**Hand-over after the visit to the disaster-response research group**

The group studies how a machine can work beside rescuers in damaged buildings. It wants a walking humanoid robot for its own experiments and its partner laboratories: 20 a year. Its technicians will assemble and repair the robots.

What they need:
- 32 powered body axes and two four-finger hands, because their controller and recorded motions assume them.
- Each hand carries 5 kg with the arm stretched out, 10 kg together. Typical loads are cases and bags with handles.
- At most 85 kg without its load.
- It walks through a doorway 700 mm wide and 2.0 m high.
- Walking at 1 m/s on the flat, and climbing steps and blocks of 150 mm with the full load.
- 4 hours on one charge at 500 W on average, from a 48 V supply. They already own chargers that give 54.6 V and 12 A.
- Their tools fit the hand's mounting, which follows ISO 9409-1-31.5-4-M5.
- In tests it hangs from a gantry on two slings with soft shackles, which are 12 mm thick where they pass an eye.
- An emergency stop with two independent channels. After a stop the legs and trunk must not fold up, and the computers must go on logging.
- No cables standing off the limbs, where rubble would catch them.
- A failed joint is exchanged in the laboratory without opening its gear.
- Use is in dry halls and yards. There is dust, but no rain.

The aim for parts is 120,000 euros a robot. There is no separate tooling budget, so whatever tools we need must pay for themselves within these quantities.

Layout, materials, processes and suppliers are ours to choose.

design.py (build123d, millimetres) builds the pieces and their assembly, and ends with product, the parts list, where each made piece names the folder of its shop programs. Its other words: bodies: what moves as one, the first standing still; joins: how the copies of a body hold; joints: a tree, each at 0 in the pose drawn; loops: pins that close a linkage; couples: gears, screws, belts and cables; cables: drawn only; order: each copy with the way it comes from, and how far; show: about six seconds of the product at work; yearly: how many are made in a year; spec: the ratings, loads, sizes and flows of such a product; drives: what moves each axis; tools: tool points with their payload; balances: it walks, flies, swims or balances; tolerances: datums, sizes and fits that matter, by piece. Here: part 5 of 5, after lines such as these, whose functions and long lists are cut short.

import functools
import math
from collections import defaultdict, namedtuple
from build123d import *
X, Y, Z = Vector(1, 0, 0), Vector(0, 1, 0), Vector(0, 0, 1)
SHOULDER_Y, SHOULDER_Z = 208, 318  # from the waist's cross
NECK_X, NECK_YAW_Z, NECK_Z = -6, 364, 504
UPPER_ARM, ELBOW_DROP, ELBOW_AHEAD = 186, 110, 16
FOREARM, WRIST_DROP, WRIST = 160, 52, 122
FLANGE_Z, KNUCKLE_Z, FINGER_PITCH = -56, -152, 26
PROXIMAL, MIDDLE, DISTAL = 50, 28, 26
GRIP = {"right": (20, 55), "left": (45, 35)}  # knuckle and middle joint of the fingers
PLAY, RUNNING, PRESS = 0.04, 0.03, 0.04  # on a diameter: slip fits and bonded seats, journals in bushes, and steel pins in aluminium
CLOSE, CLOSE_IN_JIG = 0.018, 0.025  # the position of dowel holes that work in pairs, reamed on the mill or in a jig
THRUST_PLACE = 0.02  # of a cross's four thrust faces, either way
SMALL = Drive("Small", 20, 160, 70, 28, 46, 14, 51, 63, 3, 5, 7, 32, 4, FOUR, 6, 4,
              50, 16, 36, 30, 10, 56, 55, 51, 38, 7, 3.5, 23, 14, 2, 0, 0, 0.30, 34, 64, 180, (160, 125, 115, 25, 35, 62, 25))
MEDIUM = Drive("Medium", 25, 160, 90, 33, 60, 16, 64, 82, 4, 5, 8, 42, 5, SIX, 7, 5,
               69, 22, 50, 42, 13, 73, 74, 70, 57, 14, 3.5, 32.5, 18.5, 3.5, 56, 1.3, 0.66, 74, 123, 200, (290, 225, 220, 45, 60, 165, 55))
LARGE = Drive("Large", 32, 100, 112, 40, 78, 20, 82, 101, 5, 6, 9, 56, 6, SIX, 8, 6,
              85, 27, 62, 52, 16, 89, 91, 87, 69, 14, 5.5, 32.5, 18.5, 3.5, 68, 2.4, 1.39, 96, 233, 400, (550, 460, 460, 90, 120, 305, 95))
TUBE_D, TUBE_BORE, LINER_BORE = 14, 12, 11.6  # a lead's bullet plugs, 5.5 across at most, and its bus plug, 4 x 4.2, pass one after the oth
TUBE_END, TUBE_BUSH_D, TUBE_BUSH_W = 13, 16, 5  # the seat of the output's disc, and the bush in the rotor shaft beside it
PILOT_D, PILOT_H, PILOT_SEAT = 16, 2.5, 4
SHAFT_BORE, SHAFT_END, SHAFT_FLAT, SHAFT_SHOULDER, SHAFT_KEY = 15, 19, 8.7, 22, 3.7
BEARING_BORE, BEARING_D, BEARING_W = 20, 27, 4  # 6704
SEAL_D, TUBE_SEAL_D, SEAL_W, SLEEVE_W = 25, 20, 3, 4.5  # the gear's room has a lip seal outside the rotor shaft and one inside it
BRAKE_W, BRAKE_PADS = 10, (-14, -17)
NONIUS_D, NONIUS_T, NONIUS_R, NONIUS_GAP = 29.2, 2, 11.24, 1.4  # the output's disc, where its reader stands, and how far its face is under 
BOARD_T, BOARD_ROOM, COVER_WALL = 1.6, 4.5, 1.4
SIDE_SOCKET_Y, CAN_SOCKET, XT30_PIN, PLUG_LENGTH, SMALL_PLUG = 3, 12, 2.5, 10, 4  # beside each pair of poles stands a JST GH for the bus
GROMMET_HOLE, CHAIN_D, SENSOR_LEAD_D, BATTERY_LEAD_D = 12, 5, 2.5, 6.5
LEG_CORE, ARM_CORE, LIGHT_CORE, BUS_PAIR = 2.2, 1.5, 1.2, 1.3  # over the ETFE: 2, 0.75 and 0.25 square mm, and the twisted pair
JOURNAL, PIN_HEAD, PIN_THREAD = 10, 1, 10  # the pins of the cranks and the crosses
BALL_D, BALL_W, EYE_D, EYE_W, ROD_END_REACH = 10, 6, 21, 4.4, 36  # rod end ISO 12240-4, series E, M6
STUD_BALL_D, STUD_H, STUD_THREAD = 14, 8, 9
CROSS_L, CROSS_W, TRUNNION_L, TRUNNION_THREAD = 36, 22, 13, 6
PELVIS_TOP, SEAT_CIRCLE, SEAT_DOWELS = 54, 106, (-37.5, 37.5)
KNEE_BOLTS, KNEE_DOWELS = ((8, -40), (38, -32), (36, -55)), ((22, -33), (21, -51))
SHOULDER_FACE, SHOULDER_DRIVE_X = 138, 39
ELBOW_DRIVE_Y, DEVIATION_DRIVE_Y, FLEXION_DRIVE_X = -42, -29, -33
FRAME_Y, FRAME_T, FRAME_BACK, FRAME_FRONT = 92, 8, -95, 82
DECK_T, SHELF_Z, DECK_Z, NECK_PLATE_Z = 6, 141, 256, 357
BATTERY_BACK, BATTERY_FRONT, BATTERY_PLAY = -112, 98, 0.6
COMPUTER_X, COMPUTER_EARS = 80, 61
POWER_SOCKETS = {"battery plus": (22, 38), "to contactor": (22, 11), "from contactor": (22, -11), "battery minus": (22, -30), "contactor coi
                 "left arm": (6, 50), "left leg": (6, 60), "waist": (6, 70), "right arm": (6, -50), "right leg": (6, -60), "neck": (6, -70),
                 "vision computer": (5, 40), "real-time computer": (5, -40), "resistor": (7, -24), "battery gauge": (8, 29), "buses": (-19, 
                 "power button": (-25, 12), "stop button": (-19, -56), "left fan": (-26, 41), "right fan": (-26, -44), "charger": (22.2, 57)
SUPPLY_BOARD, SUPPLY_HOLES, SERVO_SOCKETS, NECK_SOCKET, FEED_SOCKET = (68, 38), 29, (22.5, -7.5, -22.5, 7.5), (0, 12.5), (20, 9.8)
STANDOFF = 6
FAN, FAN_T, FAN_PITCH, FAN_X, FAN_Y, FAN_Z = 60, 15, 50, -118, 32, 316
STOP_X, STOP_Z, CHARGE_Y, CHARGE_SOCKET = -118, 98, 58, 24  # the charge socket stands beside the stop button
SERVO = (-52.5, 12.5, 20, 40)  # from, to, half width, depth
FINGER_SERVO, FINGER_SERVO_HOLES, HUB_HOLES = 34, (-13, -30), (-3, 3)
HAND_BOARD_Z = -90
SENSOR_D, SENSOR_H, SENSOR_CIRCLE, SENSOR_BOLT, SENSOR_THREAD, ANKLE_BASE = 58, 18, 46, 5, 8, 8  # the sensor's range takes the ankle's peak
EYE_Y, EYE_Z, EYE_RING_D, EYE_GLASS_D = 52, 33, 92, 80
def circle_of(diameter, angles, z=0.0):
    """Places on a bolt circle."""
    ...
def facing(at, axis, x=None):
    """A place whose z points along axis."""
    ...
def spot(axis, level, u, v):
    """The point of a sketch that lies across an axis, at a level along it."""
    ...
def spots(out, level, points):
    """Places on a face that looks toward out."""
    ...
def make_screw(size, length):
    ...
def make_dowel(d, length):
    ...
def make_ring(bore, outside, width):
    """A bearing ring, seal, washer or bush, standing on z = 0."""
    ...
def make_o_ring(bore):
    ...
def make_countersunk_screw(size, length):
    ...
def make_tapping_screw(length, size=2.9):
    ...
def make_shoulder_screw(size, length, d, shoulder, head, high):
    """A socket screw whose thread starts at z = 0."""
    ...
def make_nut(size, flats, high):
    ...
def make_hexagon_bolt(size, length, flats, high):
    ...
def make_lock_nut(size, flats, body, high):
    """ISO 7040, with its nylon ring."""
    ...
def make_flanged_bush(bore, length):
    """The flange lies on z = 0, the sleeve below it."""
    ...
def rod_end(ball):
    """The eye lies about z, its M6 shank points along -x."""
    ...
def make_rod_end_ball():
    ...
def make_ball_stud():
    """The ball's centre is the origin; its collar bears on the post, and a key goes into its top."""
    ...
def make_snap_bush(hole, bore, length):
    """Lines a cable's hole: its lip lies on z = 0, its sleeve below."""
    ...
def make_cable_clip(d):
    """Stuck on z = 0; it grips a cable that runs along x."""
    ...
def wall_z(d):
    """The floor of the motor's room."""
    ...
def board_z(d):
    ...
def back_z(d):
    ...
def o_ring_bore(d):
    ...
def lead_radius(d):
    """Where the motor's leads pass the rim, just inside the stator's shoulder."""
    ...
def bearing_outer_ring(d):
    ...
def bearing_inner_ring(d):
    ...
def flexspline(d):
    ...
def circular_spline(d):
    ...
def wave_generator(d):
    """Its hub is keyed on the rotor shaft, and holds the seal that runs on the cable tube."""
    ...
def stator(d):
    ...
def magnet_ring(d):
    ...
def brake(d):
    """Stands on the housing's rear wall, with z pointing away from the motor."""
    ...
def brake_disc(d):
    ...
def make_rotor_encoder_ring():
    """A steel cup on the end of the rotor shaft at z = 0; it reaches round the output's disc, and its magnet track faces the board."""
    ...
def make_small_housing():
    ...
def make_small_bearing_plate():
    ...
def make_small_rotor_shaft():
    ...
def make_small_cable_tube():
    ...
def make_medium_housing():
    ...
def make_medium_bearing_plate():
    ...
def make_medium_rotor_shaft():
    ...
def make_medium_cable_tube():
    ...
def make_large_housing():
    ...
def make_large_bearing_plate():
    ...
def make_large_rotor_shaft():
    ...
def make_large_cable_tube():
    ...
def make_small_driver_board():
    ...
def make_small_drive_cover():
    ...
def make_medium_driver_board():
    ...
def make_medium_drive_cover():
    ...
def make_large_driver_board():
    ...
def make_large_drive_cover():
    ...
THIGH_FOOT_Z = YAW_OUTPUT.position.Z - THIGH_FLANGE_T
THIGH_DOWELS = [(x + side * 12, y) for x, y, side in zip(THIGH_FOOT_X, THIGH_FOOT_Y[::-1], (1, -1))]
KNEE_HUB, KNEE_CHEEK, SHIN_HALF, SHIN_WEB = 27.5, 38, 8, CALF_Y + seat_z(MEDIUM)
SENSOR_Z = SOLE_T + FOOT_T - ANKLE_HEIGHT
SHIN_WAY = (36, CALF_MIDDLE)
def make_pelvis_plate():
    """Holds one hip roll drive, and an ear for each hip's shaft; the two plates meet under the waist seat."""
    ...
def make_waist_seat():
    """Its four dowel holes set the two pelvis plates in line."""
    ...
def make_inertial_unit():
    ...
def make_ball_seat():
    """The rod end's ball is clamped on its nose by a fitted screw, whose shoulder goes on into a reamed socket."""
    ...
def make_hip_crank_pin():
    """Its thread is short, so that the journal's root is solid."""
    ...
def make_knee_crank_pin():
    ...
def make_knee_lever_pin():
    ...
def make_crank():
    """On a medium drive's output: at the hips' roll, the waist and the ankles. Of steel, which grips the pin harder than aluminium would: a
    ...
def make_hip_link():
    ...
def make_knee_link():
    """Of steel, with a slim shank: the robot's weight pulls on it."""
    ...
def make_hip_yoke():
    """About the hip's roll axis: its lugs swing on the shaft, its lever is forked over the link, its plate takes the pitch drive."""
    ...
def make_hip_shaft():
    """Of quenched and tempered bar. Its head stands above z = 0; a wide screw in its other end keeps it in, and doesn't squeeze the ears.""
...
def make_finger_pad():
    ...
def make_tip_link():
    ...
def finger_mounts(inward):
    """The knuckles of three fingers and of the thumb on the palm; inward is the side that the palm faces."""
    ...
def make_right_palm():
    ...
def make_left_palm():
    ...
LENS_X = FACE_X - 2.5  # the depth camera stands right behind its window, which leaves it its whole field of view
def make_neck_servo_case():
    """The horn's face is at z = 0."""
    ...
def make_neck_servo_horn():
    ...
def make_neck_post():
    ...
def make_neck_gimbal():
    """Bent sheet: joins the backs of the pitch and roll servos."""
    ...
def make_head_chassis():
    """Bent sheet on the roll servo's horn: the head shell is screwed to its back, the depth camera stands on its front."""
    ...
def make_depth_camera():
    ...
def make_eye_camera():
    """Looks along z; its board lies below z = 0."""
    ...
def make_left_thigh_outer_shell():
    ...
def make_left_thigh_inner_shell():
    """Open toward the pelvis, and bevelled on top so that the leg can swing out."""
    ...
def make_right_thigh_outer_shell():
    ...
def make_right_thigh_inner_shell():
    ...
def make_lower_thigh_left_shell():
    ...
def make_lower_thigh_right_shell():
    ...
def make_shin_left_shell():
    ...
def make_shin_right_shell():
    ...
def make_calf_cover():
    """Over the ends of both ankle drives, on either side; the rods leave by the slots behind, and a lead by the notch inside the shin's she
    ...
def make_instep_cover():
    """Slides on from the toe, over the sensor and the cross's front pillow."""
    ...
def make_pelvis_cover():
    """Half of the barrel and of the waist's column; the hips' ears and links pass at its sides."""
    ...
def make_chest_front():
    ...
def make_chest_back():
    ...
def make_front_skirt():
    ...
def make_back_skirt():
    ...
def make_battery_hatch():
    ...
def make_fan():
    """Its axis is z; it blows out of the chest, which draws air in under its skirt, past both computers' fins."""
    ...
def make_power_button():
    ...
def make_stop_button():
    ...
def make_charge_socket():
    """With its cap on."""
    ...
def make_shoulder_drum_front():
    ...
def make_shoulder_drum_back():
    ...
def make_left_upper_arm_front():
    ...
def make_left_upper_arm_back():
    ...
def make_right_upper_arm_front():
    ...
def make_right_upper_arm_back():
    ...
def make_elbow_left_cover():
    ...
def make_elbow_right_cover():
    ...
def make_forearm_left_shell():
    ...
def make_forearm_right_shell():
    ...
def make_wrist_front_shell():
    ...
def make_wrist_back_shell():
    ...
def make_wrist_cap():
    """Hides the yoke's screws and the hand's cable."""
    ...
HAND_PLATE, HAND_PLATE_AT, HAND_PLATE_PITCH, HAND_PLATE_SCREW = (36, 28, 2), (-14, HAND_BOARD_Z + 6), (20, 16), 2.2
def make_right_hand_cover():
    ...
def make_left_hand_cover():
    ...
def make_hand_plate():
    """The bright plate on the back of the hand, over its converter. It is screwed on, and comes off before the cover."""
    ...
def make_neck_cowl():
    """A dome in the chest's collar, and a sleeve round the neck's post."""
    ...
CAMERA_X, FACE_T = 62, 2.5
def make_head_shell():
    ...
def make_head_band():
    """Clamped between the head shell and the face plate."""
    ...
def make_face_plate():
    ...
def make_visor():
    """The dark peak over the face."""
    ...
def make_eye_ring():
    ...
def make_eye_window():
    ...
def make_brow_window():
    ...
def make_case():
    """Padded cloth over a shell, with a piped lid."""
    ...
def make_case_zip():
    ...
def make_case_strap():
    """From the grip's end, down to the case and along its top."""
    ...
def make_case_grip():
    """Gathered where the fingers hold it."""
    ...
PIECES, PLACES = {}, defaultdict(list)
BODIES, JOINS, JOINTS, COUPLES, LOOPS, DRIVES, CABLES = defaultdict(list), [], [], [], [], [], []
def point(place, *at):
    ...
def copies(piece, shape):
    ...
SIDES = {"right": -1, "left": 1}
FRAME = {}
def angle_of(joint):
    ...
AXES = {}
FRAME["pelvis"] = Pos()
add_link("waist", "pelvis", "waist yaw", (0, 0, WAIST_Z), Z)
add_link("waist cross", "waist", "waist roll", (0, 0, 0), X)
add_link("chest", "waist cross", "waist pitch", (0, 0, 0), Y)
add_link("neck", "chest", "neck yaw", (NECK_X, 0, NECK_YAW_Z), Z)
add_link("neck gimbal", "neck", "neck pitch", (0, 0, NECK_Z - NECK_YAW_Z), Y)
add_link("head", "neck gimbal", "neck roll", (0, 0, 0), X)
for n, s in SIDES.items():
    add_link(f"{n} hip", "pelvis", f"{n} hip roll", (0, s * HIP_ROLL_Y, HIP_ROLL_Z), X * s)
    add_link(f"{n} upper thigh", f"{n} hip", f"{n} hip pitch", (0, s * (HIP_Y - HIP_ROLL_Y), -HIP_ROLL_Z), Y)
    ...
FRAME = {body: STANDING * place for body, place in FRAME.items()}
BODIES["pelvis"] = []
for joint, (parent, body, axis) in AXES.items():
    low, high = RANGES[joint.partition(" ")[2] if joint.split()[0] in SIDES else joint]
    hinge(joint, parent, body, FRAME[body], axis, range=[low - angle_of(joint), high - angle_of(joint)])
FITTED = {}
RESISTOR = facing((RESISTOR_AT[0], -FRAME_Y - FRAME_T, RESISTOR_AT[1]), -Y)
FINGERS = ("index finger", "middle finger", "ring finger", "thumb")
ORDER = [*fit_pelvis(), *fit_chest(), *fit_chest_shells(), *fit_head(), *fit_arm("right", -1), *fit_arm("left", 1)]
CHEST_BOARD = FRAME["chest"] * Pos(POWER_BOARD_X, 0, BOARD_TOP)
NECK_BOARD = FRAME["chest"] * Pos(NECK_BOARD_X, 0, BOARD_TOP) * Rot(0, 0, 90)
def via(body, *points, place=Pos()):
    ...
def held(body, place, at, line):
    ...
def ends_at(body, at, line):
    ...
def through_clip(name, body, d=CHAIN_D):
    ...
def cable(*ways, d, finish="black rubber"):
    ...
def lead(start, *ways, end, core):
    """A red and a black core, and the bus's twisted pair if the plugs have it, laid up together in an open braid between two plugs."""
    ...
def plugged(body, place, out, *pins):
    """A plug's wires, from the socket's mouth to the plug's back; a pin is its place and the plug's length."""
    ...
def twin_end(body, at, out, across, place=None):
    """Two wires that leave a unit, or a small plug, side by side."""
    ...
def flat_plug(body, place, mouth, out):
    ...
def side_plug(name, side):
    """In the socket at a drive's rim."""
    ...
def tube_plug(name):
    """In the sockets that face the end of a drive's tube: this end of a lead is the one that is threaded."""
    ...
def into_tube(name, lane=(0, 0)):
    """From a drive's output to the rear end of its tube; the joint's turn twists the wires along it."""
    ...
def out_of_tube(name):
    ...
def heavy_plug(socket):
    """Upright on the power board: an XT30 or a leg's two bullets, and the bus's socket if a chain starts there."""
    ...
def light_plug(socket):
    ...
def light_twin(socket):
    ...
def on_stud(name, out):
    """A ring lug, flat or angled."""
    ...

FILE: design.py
def wire_drive(f):
    d = f.d
    cable(*(held(f.case_body, f.case, (0, -lead_radius(d), z), Z) for z in (wall_z(d) + 0.5, board_z(d) - BOARD_T)), d=d.lead, finish="red plastic")
    if d.brake:
        cable(*(held(f.case_body, f.case, (BRAKE_PADS[0] + x, -BRAKE_PADS[1], board_z(d) + z), X) for x, z in ((-9, d.rim_h - BRAKE_W - 0.4), (0, 0.4))), d=0.8, finish="blue plastic")


def wire_leg(n, s):
    upper, lower, shin, turn = f"{n} upper thigh", f"{n} lower thigh", f"{n} shin", Rot(0, 0, 90 - 90 * s)
    lane, waist = (s * 3.1, 0.8), FITTED["waist yaw"]
    lead(heavy_plug(f"{n} leg"), via("chest", (-70, s * 68, 303), (-66, s * 94, 304), (-62, s * 106, 284), (-58, s * 105, 200)), through_clip(f"{n} leg", "chest"), via("chest", (-64, s * 98, 75), (-56, s * 60, 28)),
         via("waist", (-28, s * 22, -8), (-10, s * 9, -22)), into_tube("waist yaw", lane), held("pelvis", waist.case, (*lane, back_z(MEDIUM) - 4), Z),
         via("pelvis", (0, s * 3, 35), (s * 4, s * 1, 10)), into_tube(f"{n} hip roll"), end=tube_plug(f"{n} hip roll"), core=LEG_CORE)
    lead(side_plug(f"{n} hip roll", 1), via("pelvis", (76, 17, -48), (71, 27, -38), (62, 35, -35), (48, 44, -28), place=turn), via(f"{n} hip", (22, -6, -36), (10, 6, -29), place=turn),
         into_tube(f"{n} hip pitch"), end=tube_plug(f"{n} hip pitch"), core=LEG_CORE)
    lead(side_plug(f"{n} hip pitch", 1), via(upper, (51, 56, -12), (30, 55, -55), (7, 54, -86), place=turn), end=side_plug(f"{n} hip yaw", 1), core=LEG_CORE)
    lead(tube_plug(f"{n} hip yaw"), out_of_tube(f"{n} hip yaw"), via(lower, (-3, 0, -5), (-11, 0, -11), (-30, 1, -22), (-50, -2, -32), (-53, -22, -46), (-44, -48, -62)), end=side_plug(f"{n} knee", -1), core=LEG_CORE)
    lead(side_plug(f"{n} knee", 1), via(lower, (66, -46, -84), (46, -33, -104)), through_clip("knee", lower), via(shin, (-25, -30, 0), (-30, -34, -42), (-33, -33, -62)), end=side_plug(f"{n} upper calf", 1), core=LEG_CORE)
    lead(side_plug(f"{n} upper calf", -1), via(shin, (36, -18, -152), (37, -12, -156)), *(ends_at(shin, spot(Y, y, *SHIN_WAY), Y) for y in (-4, 4)), via(shin, (33, 20, -173), (28, 34, -166)), end=side_plug(f"{n} lower calf", -1), core=LEG_CORE)
    cable(side_plug(f"{n} lower calf", 1)[2], via(shin, (-19, 19, -255), (-16, 14, -264), (-5, 10, -295)), through_clip("ankle", shin, SENSOR_LEAD_D), via(shin, (-5, 12, -368), (-13, 12, -395), (-14, 12, -419), (-19, 14, -436)),
          via(f"{n} foot", (-24, 16, 6), (-17, 15, -17), (-4, 4, -27)), ends_at(f"{n} foot", (0, 0, SENSOR_Z + SENSOR_H + 2), Z), d=SENSOR_LEAD_D)


def wire_arm(n, s):
    upper, turn, hand = f"{n} upper arm", Rot(90 - 90 * s, 0, 0), f"{n} hand"
    lead(heavy_plug(f"{n} arm"), via("chest", (-70, s * 52, 304), (-56, s * 56, 317)), end=side_plug(f"{n} shoulder pitch", -1), core=ARM_CORE)
    lead(tube_plug(f"{n} shoulder pitch"), out_of_tube(f"{n} shoulder pitch"), via(f"{n} shoulder", (-6, -57, 2), (-12, -51, 5), (-17, -29, 36), (-25, -14, 45), place=turn), end=side_plug(f"{n} shoulder roll", 1), core=ARM_CORE)
    lead(tube_plug(f"{n} shoulder roll"), out_of_tube(f"{n} shoulder roll"), via(upper, (54, 0, -4), (57, 0, -26), (56, 0, -54)), *(ends_at(upper, (SHOULDER_DRIVE_X + x, 0, UPPER_ARM_WAY), X) for x in (9, 1)),
         via(upper, (30, 7, -70), (14, 24, -92), (1, 37, -114)), end=side_plug(f"{n} arm yaw", 1), core=ARM_CORE)
    elbow_link, wrist_link = f"{n} elbow link", f"{n} wrist link"
    lead(tube_plug(f"{n} arm yaw"), out_of_tube(f"{n} arm yaw"), via(elbow_link, (1, -4, -18), (5, -20, -31)), round_the_cheek(elbow_link, ELBOW_DRIVE_Y, ELBOW_WAY, (ELBOW_AHEAD, -ELBOW_DROP)),
         into_tube(f"{n} elbow"), end=tube_plug(f"{n} elbow"), core=ARM_CORE)
    lead(side_plug(f"{n} elbow", 1), via(f"{n} forearm", (9, 18, -52), (14, 13, -80), (18, 7, -91)), end=side_plug(f"{n} forearm roll", 1), core=ARM_CORE)
    lead(tube_plug(f"{n} forearm roll"), out_of_tube(f"{n} forearm roll"), via(wrist_link, (0, -7, -10)), round_the_cheek(wrist_link, DEVIATION_DRIVE_Y, WRIST_WAY, (0, -WRIST_DROP)),
         into_tube(f"{n} wrist deviation"), end=tube_plug(f"{n} wrist deviation"), core=ARM_CORE)
    lead(side_plug(f"{n} wrist deviation", 1), via(f"{n} wrist", (6, 30, -46), (24, 19, -72), (30, 8, -85)), end=side_plug(f"{n} wrist flexion", 1), core=ARM_CORE)
    board = FRAME[hand] * facing((0, s * (BOARD_T - 2), HAND_BOARD_Z), Y * s, X * -s)
    lead(tube_plug(f"{n} wrist flexion"), out_of_tube(f"{n} wrist flexion"), via(hand, (-43, 0, -7), (-43, 0, -16), (-43, s * 8, -49), (-43, s * -10, -72), (-37, s * 2, -79)),
         end=flat_plug(hand, board, (s * FEED_SOCKET[0], FEED_SOCKET[1]), X * s), core=ARM_CORE)
    for k, (finger, mount) in enumerate(zip(FINGERS, finger_mounts(-s))):
        x, servo = SERVO_SOCKETS[k], held(hand, FRAME[hand] * mount, (-FINGER_SERVO, 0, 0), X)
        socket = ends_at(hand, (x, s * 1.5, HAND_BOARD_Z - 17.5), Z)
        if k < 3:
            cable(socket, ends_at(hand, (x + 0.5, s * -4, HAND_BOARD_Z - 22.5), Y), servo, d=LIGHT_CORE)
        else:
            cable(socket, via(hand, (x, s * -1, -112), (x, s * -7, -112), (x, s * -9, -102), (x, s * -10, -88), (x, s * -15, -82), (x, s * -22, -82), (x, s * -29, -77)), servo, d=LIGHT_CORE)
        cable(via(hand, (-8, 0, -6), (0, 0, -11.5), place=mount), via(f"{n} {finger} first phalanx", (6, 0, -8.5), (12, 0, -4), (PROXIMAL - FINGER_SERVO, 0, 0)), d=LIGHT_CORE)


def round_the_cheek(body, face, window, hub):
    """Out through a hanger's window, and down its groove to the hub."""
    down = (spot(Y, 0, *hub) - spot(Y, 0, *window)).normalized()
    return ends_at(body, spot(Y, face + 1, *window) - down, Y) + [s for at, ahead in ((window, 6), (hub, -7.5)) for s in ends_at(body, spot(Y, face - 6, *at) + down * ahead, down)]


def wire_chest():
    stud, socket_x, socket_z = DECK_Z + DECK_T + 44, BATTERY_FRONT + 7, SHELF_Z + DECK_T + 34
    cable(ends_at("chest", (socket_x, 10, socket_z), Z), via("chest", (106, 22, 210), (111, 70, 243), (92, 80, 270), (70, 76, 275), (46, 62, 273), (8, 46, 273)), on_stud("battery plus", X)[::-1], d=BATTERY_LEAD_D, finish="red plastic")
    cable(ends_at("chest", (socket_x, -10, socket_z), Z), via("chest", (106, -22, 210), (111, -70, 243), (92, -80, 270), (70, -76, 275), (46, -62, 273), (8, -44, 273)), on_stud("battery minus", X)[::-1], d=BATTERY_LEAD_D)
    cable(ends_at("chest", (socket_x, 0, socket_z), Z), via("chest", (109, 14, 214), (114, 62, 243), (108, 74, 262), (90, 73, 278), (46, 52, 279), (0, 36, 286), (-58, 30, 292)), light_plug("battery gauge")[::-1], d=2, finish="white plastic")
    for y, socket in ((9, "to contactor"), (-9, "from contactor")):
        cable(ends_at("chest", (-23, y, stud), X), ends_at("chest", (-38, y, stud), X), on_stud(socket, Z)[::-1], d=BATTERY_LEAD_D, finish="red plastic")
    lead(light_twin("contactor coil"), via("chest", (-62, 0, 286)), end=twin_end("chest", (-39, 0, 284), -X, Y * 0.6), core=LIGHT_CORE)
    red, black, _ = heavy_plug("resistor")
    cable(black, via("chest", (-70, -34, 312), (-60, -70, 318), (-59, -100, 306), (-52, -111, 282), (-20, -110, 264), (40, -109, 258)), held("chest", FRAME["chest"] * RESISTOR, (0, -31, 8), X), d=LEG_CORE, finish="black plastic")
    cable(red, via("chest", (-73, -34, 316), (-62, -70, 322), (-60, -100, 310), (-51, -114, 284), (-20, -113, 266), (32, -112, 272), (49, -109, 312)), held("chest", FRAME["chest"] * RESISTOR, (0, 31, 8), X), d=LEG_CORE, finish="red plastic")
    lead(heavy_plug("waist"), via("chest", (-72, 76, 298), (-70, 93, 298), (-67, 107, 275), (-67, 107, 200), (-65, 106, 140), (-30, 106, 124), (28, 100, 124), (50, 78, 133), (53, 54, 112), (48, 47, 96)),
         into_tube("left waist"), end=tube_plug("left waist"), core=LEG_CORE)
    lead(side_plug("left waist", -1), via("chest", (-52, 12, 136), (-52, -12, 136)), end=side_plug("right waist", -1), core=LEG_CORE)
    lead(tube_plug("right waist"), out_of_tube("right waist"), via("chest", (48, -43, 84), (48, -26, 40)), via("waist", (27, -19, 2), (15, -14, -17), (4, -5, -26)), into_tube("waist yaw", (0, -2.9)), end=tube_plug("waist yaw"), core=LEG_CORE)
    cable(side_plug("waist yaw", 1)[2], via("pelvis", (42, 11, 59), (36, 19, 52), (28, 28, 54), (14, 34, 44), (9, 41, 42)), d=2)  # the inertial unit
    cable(light_plug("stop button"), via("chest", (-90, -66, 292), (-75, -96, 292), (-73, -107, 272), (-73, -107, 200), (-76, -106, 140), (-87, -100, 110), (-76, -60, 98), (-64, -16, 98)), ends_at("chest", (STOP_X + 39, 0, STOP_Z), X), d=3)
    x, y = POWER_SOCKETS["charger"]
    lead(plugged("chest", CHEST_BOARD, Z, *(((x, y + k * XT30_PIN, 8), PLUG_LENGTH) for k in (-1, 1))),
         via("chest", (-60, 66, 306), (-68, 92, 316), (-79, 110, 300), (-83, 108, 260), (-83, 107, 200), (-84, 105, 140), (-78, 92, 108), (-70, 74, 99)),
         end=twin_end("chest", (STOP_X + 3 + CHARGE_SOCKET, CHARGE_Y, STOP_Z), X, Z * 3), core=LEG_CORE)
    lead(heavy_plug("real-time computer")[:2], via("chest", (-73, -52, 306), (-71, -94, 310), (-67, -106, 284), (-66, -108, 200), (-64, -107, 140), (-30, -106, 118), (20, -104, 116), (62, -92, 112)),
         end=twin_end("chest", (76, -55, 110), -Y, X * 2.5), core=ARM_CORE)
    cable(light_plug("buses"), via("chest", (-90, 64, 298), (-76, 92, 306), (-74, 111, 280), (-74, 108, 200), (-68, 110, 122), (-30, 107, 110), (20, 105, 110), (62, 92, 106)), ends_at("chest", (76, 55, 100), Y), d=4)
    cable(via("chest", (88, 55, 300), (92, 72, 296), (99, 88, 272), (100, 87, 200), (99, 86, 140), (94, 72, 116), (90, 55, 112)), d=4, finish="blue plastic")  # Ethernet between the computers
    lead(heavy_plug("vision computer")[:2], via("chest", (-64, 36, 308), (0, 30, 312)), end=twin_end("chest", (COMPUTER_X - 24, 28, 305), -X, Y * 2.5), core=ARM_CORE)
    lead(heavy_plug("neck"), via("chest", (-64, -62, 298), (-44, -48, 292), (10, -44, 284)), end=flat_plug("chest", NECK_BOARD, (-FEED_SOCKET[0], FEED_SOCKET[1]), -X), core=ARM_CORE)
    lead(light_twin("power button"), via("chest", (-96, 8, 290), (-80, -22, 328), (-40, -30, 342), (60, -20, 342), (100, -3, 342)), end=twin_end("chest", (107, 0, SHOULDER_Z + 11), Z, Y * 0.6), core=LIGHT_CORE)
    for n, s in SIDES.items():
        lead(light_twin(f"{n} fan"), via("chest", (-101, s * 40, 287), (-98, s * 37, 292), (-94, s * 34, 302)), end=twin_end("chest", (FAN_X + FAN_T, s * FAN_Y, FAN_Z - 11), X, Y * 0.6), core=LIGHT_CORE)
    cable(plugged("chest", NECK_BOARD, Z, ((*NECK_SOCKET, 11), 6))[0], via("chest", (18, 4, 312)), ends_at("chest", (NECK_X + SERVO[1], 8, 330), X), d=2.5)
    cable(via("chest", (-30, SERVO[2], 340), (-20, 38, 346), (-12, 42, 364)), via("neck", (-8, 32, 30), (-8, 20, 62), (-8, 14, 105)), via("neck gimbal", (-6, 10, -SERVO[1])), d=2.5)
    cable(via("neck gimbal", (-10, -10, -SERVO[1]), (-18, -10, -19), (-34, -10, -19), (-42, -10, -SERVO[1])), d=2.5)
    cable(via("chest", (62, 40, DECK_Z + DECK_T + 72), (50, 42, 344), (14, 43, 349), (4, 42, 366)), via("neck", (8, 32, 30), (8, 20, 62), (10, 14, 108)),
          via("head", (28, 8, -10), (30, 2, 44), (15, 0, 61), (20, 0, 82)), ends_at("head", (LENS_X - 25, 0, 88), X), d=3)  # the cameras
    for s in (1, -1):
        cable(ends_at("head", (LENS_X - 25, s * 36, 84), X), via("head", (40, s * 46, 72), (44, s * 54, 44)), ends_at("head", (CAMERA_X - 3, s * EYE_Y, EYE_Z), X), d=2)


for fitted in FITTED.values():
    wire_drive(fitted)
for n, s in SIDES.items():
    wire_leg(n, s)
    wire_arm(n, s)
wire_chest()



def pose(seconds, **angles):
    wanted = {name.replace("_", " "): angle for name, angle in angles.items()}
    move = {joint: wanted[joint] - angle_of(joint) if joint in wanted else 0 for joint in AXES}
    fist = wanted.get("left fingers", GRIP["left"][0]) - GRIP["left"][0]
    return {"move": move | {f"left {finger} {kind}": fist for finger in FINGERS[:3] for kind in ("knuckle", "middle joint")}, "seconds": seconds}


CARRY = {"right_shoulder_roll": 21, "right_wrist_flexion": 6}
SHOW = [pose(0.8, **CARRY, right_hip_pitch=-30, right_knee=24, right_ankle_pitch=6, right_hip_roll=1, left_hip_pitch=2, left_knee=22, left_ankle_pitch=-24, waist_yaw=-4, waist_roll=2, left_shoulder_roll=22),
        pose(1.2, **CARRY, right_hip_pitch=-6, right_knee=27, right_ankle_pitch=-21, right_hip_roll=-3, right_ankle_roll=3, right_hip_yaw=-5, left_hip_pitch=-60, left_knee=100, left_ankle_pitch=-17, left_hip_roll=3,
             left_ankle_roll=-4, left_hip_yaw=8, waist_yaw=6, waist_roll=-2, left_shoulder_pitch=28, left_shoulder_roll=26, right_shoulder_pitch=-4, right_elbow=24, neck_yaw=30),
        pose(1.4, **CARRY, right_hip_pitch=-6, right_knee=27, right_ankle_pitch=-21, right_hip_roll=0, left_hip_pitch=-30, left_knee=24, left_ankle_pitch=6, left_hip_roll=0, waist_yaw=0, waist_pitch=5,
             right_shoulder_pitch=8, right_elbow=20, right_arm_yaw=-8, right_forearm_roll=6, right_wrist_deviation=10, left_shoulder_pitch=-65, left_shoulder_roll=25, left_arm_yaw=-20, left_elbow=70,
             left_forearm_roll=60, left_wrist_deviation=15, left_wrist_flexion=-25, left_fingers=12, neck_yaw=45, neck_pitch=15, neck_roll=10),
        pose(1.2, **CARRY, waist_pitch=10, left_shoulder_pitch=-45, left_shoulder_roll=18, left_elbow=95, left_wrist_flexion=20, left_fingers=58, neck_yaw=-50, neck_pitch=-12),
        pose(1.2)]


if __name__ == "__main__":
    assembly = Compound(children=[
        *copies("Medium output bearing outer ring", bearing_outer_ring(MEDIUM)),  # Medium output bearing outer ring
        *copies("Medium output bearing inner ring", bearing_inner_ring(MEDIUM)),  # Medium output bearing inner ring
        *copies("Medium circular spline", circular_spline(MEDIUM)),  # Medium circular spline
        *copies("Medium flexspline", flexspline(MEDIUM)),  # Medium flexspline
        *copies("Medium wave generator", wave_generator(MEDIUM)),  # Medium wave generator
        *copies("Medium tube seal", make_ring(TUBE_D, TUBE_SEAL_D, SEAL_W)),  # Medium tube seal
        *copies("Medium stator", stator(MEDIUM)),  # Medium stator
        *copies("Medium rotor", magnet_ring(MEDIUM)),  # Medium rotor
        *copies("Medium housing", make_medium_housing()),  # Medium housing
        *copies("Medium bearing plate", make_medium_bearing_plate()),  # Medium bearing plate
        *copies("Medium rotor shaft", make_medium_rotor_shaft()),  # Medium rotor shaft
        *copies("Medium cable tube", make_medium_cable_tube()),  # Medium cable tube
        *copies("Rotor bearing inner ring", make_ring(BEARING_BORE, 23.2, BEARING_W)),  # Rotor bearing inner ring
        *copies("Rotor bearing outer ring", make_ring(23.6, BEARING_D, BEARING_W)),  # Rotor bearing outer ring
        *copies("Wave washer", make_ring(24.6, 26.8, 0.5)),  # Wave washer
        *copies("Wear sleeve", make_ring(SHAFT_END, BEARING_BORE, SLEEVE_W)),  # Wear sleeve
        *copies("Lip seal", make_ring(BEARING_BORE, SEAL_D, SEAL_W)),  # Lip seal
        *copies("O-ring 70x1", make_o_ring(o_ring_bore(MEDIUM))),  # O-ring 70x1
        *copies("O-ring 86x1", make_o_ring(o_ring_bore(LARGE))),  # O-ring 86x1
        *copies("O-ring 53x1", make_o_ring(o_ring_bore(SMALL))),  # O-ring 53x1
        *copies("Tube bush", make_ring(TUBE_D, TUBE_BUSH_D, TUBE_BUSH_W)),  # Tube bush
        *copies("Rotor encoder ring", make_rotor_encoder_ring()),  # Rotor encoder ring
        *copies("Output encoder ring", make_ring(TUBE_END, NONIUS_D, NONIUS_T)),  # Output encoder ring
        *copies("Medium driver board", make_medium_driver_board()),  # Medium driver board
        *copies("Medium drive cover", make_medium_drive_cover()),  # Medium drive cover
        *copies("Large driver board", make_large_driver_board()),  # Large driver board
        *copies("Large drive cover", make_large_drive_cover()),  # Large drive cover
        *copies("Brake", brake(MEDIUM)),  # Brake
        *copies("Brake disc", brake_disc(MEDIUM)),  # Brake disc
        *copies("Cap screw M2.5x12", make_screw(2.5, 12)),  # Cap screw M2.5x12
        *copies("Tube liner", make_ring(LINER_BORE, TUBE_BORE - PLAY, 10)),  # Tube liner
        *copies("Cap screw M2.5x10", make_screw(2.5, 10)),  # Cap screw M2.5x10
        *copies("Dowel 5x10", make_dowel(5, 10)),  # Dowel 5x10
        *copies("Hip link", make_hip_link()),  # Hip link
        *copies("Bush 10x7", make_ring(10, 12, 7)),  # Bush 10x7
        *copies("Low-head screw M4x4", make_shoulder_screw(4, 4, 4, 0, 14, 2)),  # Low-head screw M4x4
        *copies("Low-head screw M6x8", make_shoulder_screw(6, 8, 6, 0, 14, 2)),  # Low-head screw M6x8
        *copies("Shoulder screw 10x25", make_shoulder_screw(8, 13, 10, 25, 16, 7)),  # Shoulder screw 10x25
        *copies("Lock nut M8", make_lock_nut(8, 13, 6.8, 9.2)),  # Lock nut M8
        *copies("Pelvis plate", make_pelvis_plate()),  # Pelvis plate
        *copies("Cap screw M4x20", make_screw(4, 20)),  # Cap screw M4x20
        *copies("Crank", make_crank()),  # Crank
        *copies("Hip crank pin", make_hip_crank_pin()),  # Hip crank pin
        *copies("Countersunk screw M5x12", make_countersunk_screw(5, 12)),  # Countersunk screw M5x12
        *copies("Cable bush", make_snap_bush(PILOT_D, 13, 2.4)),  # Cable bush
        *copies("Pelvis cover", make_pelvis_cover()),  # Pelvis cover
        *copies("Cap screw M3x10", make_screw(3, 10)),  # Cap screw M3x10
        *copies("Hip shaft", make_hip_shaft()),  # Hip shaft
        *copies("Large output bearing outer ring", bearing_outer_ring(LARGE)),  # Large output bearing outer ring
        *copies("Large output bearing inner ring", bearing_inner_ring(LARGE)),  # Large output bearing inner ring
        *copies("Large circular spline", circular_spline(LARGE)),  # Large circular spline
        *copies("Large flexspline", flexspline(LARGE)),  # Large flexspline
        *copies("Large wave generator", wave_generator(LARGE)),  # Large wave generator
        *copies("Large tube seal", make_ring(TUBE_D, TUBE_SEAL_D, SEAL_W)),  # Large tube seal
        *copies("Large stator", stator(LARGE)),  # Large stator
        *copies("Large rotor", magnet_ring(LARGE)),  # Large rotor
        *copies("Large housing", make_large_housing()),  # Large housing
        *copies("Large bearing plate", make_large_bearing_plate()),  # Large bearing plate
        *copies("Large rotor shaft", make_large_rotor_shaft()),  # Large rotor shaft
        *copies("Large cable tube", make_large_cable_tube()),  # Large cable tube
        *copies("Large brake", brake(LARGE)),  # Large brake
        *copies("Large brake disc", brake_disc(LARGE)),  # Large brake disc
        *copies("Dowel 6x10", make_dowel(6, 10)),  # Dowel 6x10
        *copies("Hip yoke", make_hip_yoke()),  # Hip yoke
        *copies("Thigh flange", make_thigh_flange()),  # Thigh flange
        *copies("Countersunk screw M5x14", make_countersunk_screw(5, 14)),  # Countersunk screw M5x14
        *copies("Thigh frame", make_thigh_frame()),  # Thigh frame
        *copies("Hexagon bolt M5x14", make_hexagon_bolt(5, 14, 8, 3.5)),  # Hexagon bolt M5x14
        *copies("Knee link", make_knee_link()),  # Knee link
        *copies("Bush 12x10", make_ring(12, 14, 10)),  # Bush 12x10
        *copies("Hip bracket", make_hip_bracket()),  # Hip bracket
        *copies("Cap screw M5x25", make_screw(5, 25)),  # Cap screw M5x25
        *copies("Flanged bush 12x12", make_flanged_bush(12, 12)),  # Flanged bush 12x12
        *copies("Cap screw M6x16", make_screw(6, 16)),  # Cap screw M6x16
        *copies("Flanged bush 20x20", make_flanged_bush(20, 20)),  # Flanged bush 20x20
        *copies("Cap screw M5x14", make_screw(5, 14)),  # Cap screw M5x14
        *copies("Cable clip", make_cable_clip(CHAIN_D)),  # Cable clip
        *copies("Small cable clip", make_cable_clip(SENSOR_LEAD_D)),  # Small cable clip
        *copies("Knee crank", make_knee_crank()),  # Knee crank
        *copies("Knee crank pin", make_knee_crank_pin()),  # Knee crank pin
        *copies("Countersunk screw M6x14", make_countersunk_screw(6, 14)),  # Countersunk screw M6x14
        *copies("Shin frame", make_shin_frame()),  # Shin frame
        *copies("Flanged bush 10x7", make_flanged_bush(10, 7)),  # Flanged bush 10x7
        *copies("Grommet", make_snap_bush(GROMMET_HOLE, CHAIN_D, 6)),  # Grommet
        *copies("Cap screw M4x18", make_screw(4, 18)),  # Cap screw M4x18
        *copies("Ball seat", make_ball_seat()),  # Ball seat
        *copies("Rod end", rod_end(BALL_D)),  # Rod end
        *copies("Rod end ball", make_rod_end_ball()),  # Rod end ball
        *copies("Ball joint", rod_end(STUD_BALL_D)),  # Ball joint
        *copies("Ball stud", make_ball_stud()),  # Ball stud
        *copies("Long ankle rod", make_long_ankle_rod()),  # Long ankle rod
        *copies("Thin nut M6", make_nut(6, 10, 3)),  # Thin nut M6
        *copies("Shoulder screw 6x8", make_shoulder_screw(5, 6, 6, 8, 10, 2.8)),  # Shoulder screw 6x8
        *copies("Short ankle rod", make_short_ankle_rod()),  # Short ankle rod
        *copies("Dowel 6x30", make_dowel(6, 30)),  # Dowel 6x30
        *copies("Knee lever cheek", make_knee_lever_cheek()),  # Knee lever cheek
        *copies("Knee lever pin", make_knee_lever_pin()),  # Knee lever pin
        *copies("Knee plain cheek", make_knee_plain_cheek()),  # Knee plain cheek
        *copies("Cap screw M6x45", make_screw(6, 45)),  # Cap screw M6x45
        *copies("Foot plate", make_foot_plate()),  # Foot plate
        *copies("Force sensor", make_force_sensor()),  # Force sensor
        *copies("Ankle bracket", make_ankle_bracket()),  # Ankle bracket
        *copies("Countersunk screw M5x16", make_countersunk_screw(5, 16)),  # Countersunk screw M5x16
        *copies("Cap screw M4x14", make_screw(4, 14)),  # Cap screw M4x14
        *copies("Cross", make_cross()),  # Cross
        *copies("Shoulder screw 10x13", make_shoulder_screw(6, TRUNNION_THREAD, JOURNAL, TRUNNION_L, 15, 2.4)),  # Shoulder screw 10x13
        *copies("Shin left shell", make_shin_left_shell()),  # Shin left shell

        *copies("Shin right shell", make_shin_right_shell()),  # Shin right shell
        *copies("Tapping screw 2.9x16", make_tapping_screw(16)),  # Tapping screw 2.9x16
        *copies("Calf cover", make_calf_cover()),  # Calf cover
        *copies("Cap screw M3x8", make_screw(3, 8)),  # Cap screw M3x8
        *copies("Sole", make_sole()),  # Sole
        *copies("Instep cover", make_instep_cover()),  # Instep cover
        *copies("Tapping screw 2.9x13", make_tapping_screw(13)),  # Tapping screw 2.9x13
        *copies("Knee pin", make_knee_pin()),  # Knee pin
        *copies("Lock nut M12", make_lock_nut(12, 18, 10.8, 14.4)),  # Lock nut M12
        *copies("Lower thigh left shell", make_lower_thigh_left_shell()),  # Lower thigh left shell
        *copies("Lower thigh right shell", make_lower_thigh_right_shell()),  # Lower thigh right shell
        *copies("Tapping screw 2.9x19", make_tapping_screw(19)),  # Tapping screw 2.9x19
        *copies("Right thigh outer shell", make_right_thigh_outer_shell()),  # Right thigh outer shell
        *copies("Right thigh inner shell", make_right_thigh_inner_shell()),  # Right thigh inner shell
        *copies("Left thigh outer shell", make_left_thigh_outer_shell()),  # Left thigh outer shell
        *copies("Left thigh inner shell", make_left_thigh_inner_shell()),  # Left thigh inner shell
        *copies("Inertial unit", make_inertial_unit()),  # Inertial unit
        *copies("Cap screw M2x12", make_screw(2, 12)),  # Cap screw M2x12
        *copies("Waist seat", make_waist_seat()),  # Waist seat
        *copies("Cap screw M4x12", make_screw(4, 12)),  # Cap screw M4x12
        *copies("Waist bracket", make_waist_bracket()),  # Waist bracket
        *copies("Bulkhead", make_bulkhead()),  # Bulkhead
        *copies("Waist rod", make_waist_rod()),  # Waist rod
        *copies("Chest deck", make_chest_deck()),  # Chest deck
        *copies("Real-time computer", make_computer()),  # Real-time computer
        *copies("Cap screw M3x6", make_screw(3, 6)),  # Cap screw M3x6
        *copies("Battery socket", make_battery_socket()),  # Battery socket
        *copies("Vision computer", make_computer()),  # Vision computer
        *copies("Spacer 3x6", make_ring(3.2, 6, STANDOFF)),  # Spacer 3x6
        *copies("Power board", make_power_board()),  # Power board
        *copies("Cap screw M3x12", make_screw(3, 12)),  # Cap screw M3x12
        *copies("Spacer 2.5x6", make_ring(2.7, 5, STANDOFF)),  # Spacer 2.5x6
        *copies("Servo supply board", make_servo_supply_board()),  # Servo supply board
        *copies("Contactor", make_contactor()),  # Contactor
        *copies("Neck plate", make_neck_plate()),  # Neck plate
        *copies("Neck servo", make_neck_servo_case()),  # Neck servo
        *copies("Neck servo horn", make_neck_servo_horn()),  # Neck servo horn
        *copies("Cap screw M2.5x8", make_screw(2.5, 8)),  # Cap screw M2.5x8
        *copies("Side plate", make_side_plate()),  # Side plate
        *copies("Braking resistor", make_braking_resistor()),  # Braking resistor
        *copies("Dowel 4x12", make_dowel(4, 12)),  # Dowel 4x12
        *copies("Cap screw M3x16", make_screw(3, 16)),  # Cap screw M3x16
        *copies("Chest front", make_chest_front()),  # Chest front
        *copies("Chest back", make_chest_back()),  # Chest back
        *copies("Front skirt", make_front_skirt()),  # Front skirt
        *copies("Back skirt", make_back_skirt()),  # Back skirt
        *copies("Fan", make_fan()),  # Fan
        *copies("Tapping screw 2.9x22", make_tapping_screw(22)),  # Tapping screw 2.9x22
        *copies("Battery", make_battery()),  # Battery
        *copies("Battery hatch", make_battery_hatch()),  # Battery hatch
        *copies("Battery guard", make_battery_guard()),  # Battery guard
        *copies("Countersunk screw M4x30", make_countersunk_screw(4, 30)),  # Countersunk screw M4x30
        *copies("Battery pad", make_battery_pad()),  # Battery pad
        *copies("Power button", make_power_button()),  # Power button
        *copies("Switch nut", make_ring(22, 28, 4)),  # Switch nut
        *copies("Stop button", make_stop_button()),  # Stop button
        *copies("Charge socket", make_charge_socket()),  # Charge socket
        *copies("Neck gimbal", make_neck_gimbal()),  # Neck gimbal
        *copies("Depth camera", make_depth_camera()),  # Depth camera
        *copies("Head chassis", make_head_chassis()),  # Head chassis
        *copies("Face plate", make_face_plate()),  # Face plate
        *copies("Visor", make_visor()),  # Visor
        *copies("Brow window", make_brow_window()),  # Brow window
        *copies("Eye ring", make_eye_ring()),  # Eye ring
        *copies("Eye window", make_eye_window()),  # Eye window
        *copies("Eye camera", make_eye_camera()),  # Eye camera
        *copies("Tapping screw 2.9x9.5", make_tapping_screw(9.5)),  # Tapping screw 2.9x9.5
        *copies("Neck post", make_neck_post()),  # Neck post
        *copies("Neck cowl", make_neck_cowl()),  # Neck cowl
        *copies("Head shell", make_head_shell()),  # Head shell
        *copies("Head band", make_head_band()),  # Head band
        *copies("Small output bearing outer ring", bearing_outer_ring(SMALL)),  # Small output bearing outer ring
        *copies("Small output bearing inner ring", bearing_inner_ring(SMALL)),  # Small output bearing inner ring
        *copies("Small circular spline", circular_spline(SMALL)),  # Small circular spline
        *copies("Small flexspline", flexspline(SMALL)),  # Small flexspline
        *copies("Small wave generator", wave_generator(SMALL)),  # Small wave generator
        *copies("Small tube seal", make_ring(TUBE_D, TUBE_SEAL_D, SEAL_W)),  # Small tube seal
        *copies("Small stator", stator(SMALL)),  # Small stator
        *copies("Small rotor", magnet_ring(SMALL)),  # Small rotor
        *copies("Small housing", make_small_housing()),  # Small housing
        *copies("Small bearing plate", make_small_bearing_plate()),  # Small bearing plate
        *copies("Small rotor shaft", make_small_rotor_shaft()),  # Small rotor shaft
        *copies("Small cable tube", make_small_cable_tube()),  # Small cable tube
        *copies("Small driver board", make_small_driver_board()),  # Small driver board
        *copies("Small drive cover", make_small_drive_cover()),  # Small drive cover
        *copies("Dowel 4x10", make_dowel(4, 10)),  # Dowel 4x10
        *copies("Shoulder bracket", make_shoulder_bracket()),  # Shoulder bracket
        *copies("Upper arm bracket", make_upper_arm_bracket()),  # Upper arm bracket
        *copies("Elbow bracket", make_elbow_bracket()),  # Elbow bracket
        *copies("Wrist bracket", make_wrist_bracket()),  # Wrist bracket
        *copies("Hand yoke", make_hand_yoke()),  # Hand yoke
        *copies("Forearm bracket", make_forearm_bracket()),  # Forearm bracket
        *copies("Cap screw M3x18", make_screw(3, 18)),  # Cap screw M3x18
        *copies("Wrist frame", make_wrist_frame()),  # Wrist frame
        *copies("Wrist front shell", make_wrist_front_shell()),  # Wrist front shell
        *copies("Wrist back shell", make_wrist_back_shell()),  # Wrist back shell
        *copies("Wrist cap", make_wrist_cap()),  # Wrist cap
        *copies("Right palm", make_right_palm()),  # Right palm
        *copies("Cap screw M5x16", make_screw(5, 16)),  # Cap screw M5x16
        *copies("Finger servo", make_finger_servo_case()),  # Finger servo
        *copies("Finger servo hub", make_finger_servo_hub()),  # Finger servo hub
        *copies("Fingertip", make_fingertip()),  # Fingertip
        *copies("Finger pad", make_finger_pad()),  # Finger pad
        *copies("Tip link", make_tip_link()),  # Tip link
        *copies("First phalanx", make_first_phalanx()),  # First phalanx
        *copies("Cap screw M2x14", make_screw(2, 14)),  # Cap screw M2x14
        *copies("Cap screw M2x18", make_screw(2, 18)),  # Cap screw M2x18
        *copies("Middle phalanx", make_middle_phalanx()),  # Middle phalanx
        *copies("Cap screw M2x8", make_screw(2, 8)),  # Cap screw M2x8
        *copies("Shoulder screw 3x15.4", make_shoulder_screw(2, 2.5, 3, 15.4, 5, 1.2)),  # Shoulder screw 3x15.4
        *copies("Shoulder screw 3x1.7", make_shoulder_screw(2, 2.5, 3, 1.7, 5, 1.2)),  # Shoulder screw 3x1.7
        *copies("Cap screw M2x16", make_screw(2, 16)),  # Cap screw M2x16
        *copies("Right hand cover", make_right_hand_cover()),  # Right hand cover
        *copies("Hand plate", make_hand_plate()),  # Hand plate
        *copies("Tapping screw 2.2x6.5", make_tapping_screw(6.5, HAND_PLATE_SCREW)),  # Tapping screw 2.2x6.5
        *copies("Forearm left shell", make_forearm_left_shell()),  # Forearm left shell
        *copies("Forearm right shell", make_forearm_right_shell()),  # Forearm right shell
        *copies("Elbow left cover", make_elbow_left_cover()),  # Elbow left cover
        *copies("Elbow right cover", make_elbow_right_cover()),  # Elbow right cover
        *copies("Case", make_case()),  # Case
        *copies("Case zip", make_case_zip()),  # Case zip
        *copies("Case grip", make_case_grip()),  # Case grip
        *copies("Case strap", make_case_strap()),  # Case strap
        *copies("Shoulder drum front", make_shoulder_drum_front()),  # Shoulder drum front
        *copies("Shoulder drum back", make_shoulder_drum_back()),  # Shoulder drum back
        *copies("Right upper arm front", make_right_upper_arm_front()),  # Right upper arm front
        *copies("Right upper arm back", make_right_upper_arm_back()),  # Right upper arm back
        *copies("Left palm", make_left_palm()),  # Left palm
        *copies("Left hand cover", make_left_hand_cover()),  # Left hand cover
        *copies("Left upper arm front", make_left_upper_arm_front()),  # Left upper arm front
        *copies("Left upper arm back", make_left_upper_arm_back()),  # Left upper arm back
    ])


def dowel_holes(d, places, position=CLOSE):
    return {"features": [{"at": point(place), "d": d, "size": "H7", "position": position} for place in places]}


TOLERANCES = {
    "Pelvis plate": dowel_holes(5, circle_of(SEAT_CIRCLE, SEAT_DOWELS, PELVIS_TOP - 2)),
    "Waist seat": dowel_holes(5, circle_of(SEAT_CIRCLE, [a + turn for a in SEAT_DOWELS for turn in (0, 180)], PELVIS_TOP + 2)),
    "Thigh flange": dowel_holes(5, spots(Z, THIGH_FOOT_Z + 2, THIGH_DOWELS)),
    "Thigh frame": dowel_holes(5, spots(Z, THIGH_FOOT_Z - 2, THIGH_DOWELS)),
    "Shin frame": dowel_holes(6, spots(Y, 0, KNEE_DOWELS)),
    "Knee lever cheek": dowel_holes(6, spots(Y, SHIN_HALF + 2, KNEE_DOWELS)),
    "Knee plain cheek": dowel_holes(6, spots(Y, -SHIN_HALF - 2, KNEE_DOWELS)),
    "Bulkhead": dowel_holes(4, [place for side in (1, -1) for place in spots(Y, side * (FRAME_Y - 2), SIDE_DOWELS)], CLOSE_IN_JIG),
    "Side plate": dowel_holes(4, spots(Y, 0, SIDE_DOWELS)),
    "Cross": {"features": [{"at": point(Pos(axis * side * size / 2), 0, 0, JOURNAL / 2 + 1), "place": THRUST_PLACE} for axis, size in ((X, CROSS_L), (Y, CROSS_W)) for side in (1, -1)]},
}

product = {
    "name": "Humanoid robot", "yearly": 20, "balances": True,
    "pieces": PIECES, "bodies": BODIES, "joins": JOINS, "joints": JOINTS, "loops": LOOPS, "couples": COUPLES, "drives": DRIVES, "order": ORDER, "tolerances": TOLERANCES,
    # Supply rails
    # 48 V, 60 A, and 120 A for 10 s: battery (its own protection and thermistors), socket, the power board's 60 A fuse, the contactor, and back to the board; leads of 10 square mm.
    # 54.6 V, 12 A from a charger: the socket on the back, the power board's 15 A fuse, and on into the pack, whether the robot is on or off.
    # A 10 ohm path with a fuse of its own fills the drives' capacitors before the contactor closes. Above 57.5 V a chopper puts what the motors give back into the braking resistor.
    # The resistor has a slow 5 A fuse, and the supervisor opens the contactor if the chopper's drain stays low.
    # 48 V chains from the power board, each with a slow fuse and the pair of its own CAN bus:
    #   each leg, 20 A and twice that for the second of a step or a rise, on 2 square mm and 3.5 mm bullets (30 A, and 60 A in bursts): hip roll, hip pitch, hip yaw, knee, upper calf, lower calf;
    #   each arm, 10 A on 0.75 square mm, with 2 mm bullets (15 A) at the small drives' tubes: shoulder pitch, shoulder roll, arm yaw, elbow, forearm roll, wrist deviation, wrist flexion, the hand's servo supply board;
    #   waist, 15 A on 2 square mm: left waist, right waist, waist yaw; neck, 3 A: its servo supply board. The battery's gauge and the power board's supervisor are on the neck's bus.
    # Each drive's board has the bridge for its motor (red lead, with the thermistor's pair), the switch for its brake (blue lead), the sensors that face both encoder rings, and a divider on the supply.
    # 12 V, limited to 1 A, from the last drive of a chain: the foot's force sensor, and the inertial unit.
    # 12 V, 5 A from each of the power board's two converters, ahead of the contactor: a computer and a fan each, the supervisor and the contactor's coil; the power button enables them.
    # 12 V, 5 A from each servo supply board: the three neck servos on its neck socket (one at a time may give its peak), or the eight servos of a hand on its four finger sockets; the others stay empty.
    # 5 V, 1 A from the vision computer's USB port: the depth camera, and through its hub both eye cameras.
    # The stop button's first contact lies in the coil's circuit, in series with the supervisor's transistor; the supervisor reads the second, and closes again only on a reset.
    # On a stop it empties the bus into the resistor: the brakes close, and the small drives, which have none, sink against their own motors. The computers stay on. If the bus stays up, it has the pack open, and the computers go off too.
    "cables": CABLES,
    "tools": [{"on": f"{n.capitalize()} palm-1", "at": point(FRAME[f"{n} hand"], 0, 0, KNUCKLE_Z), "payload_kg": 5} for n in SIDES],
    "show": SHOW,
    # The robot's 75 kg, and 2 kg for the case.
    "spec": {"grams": 77000, "volts": 48, "watts": 500, "run_hours": 4},
}
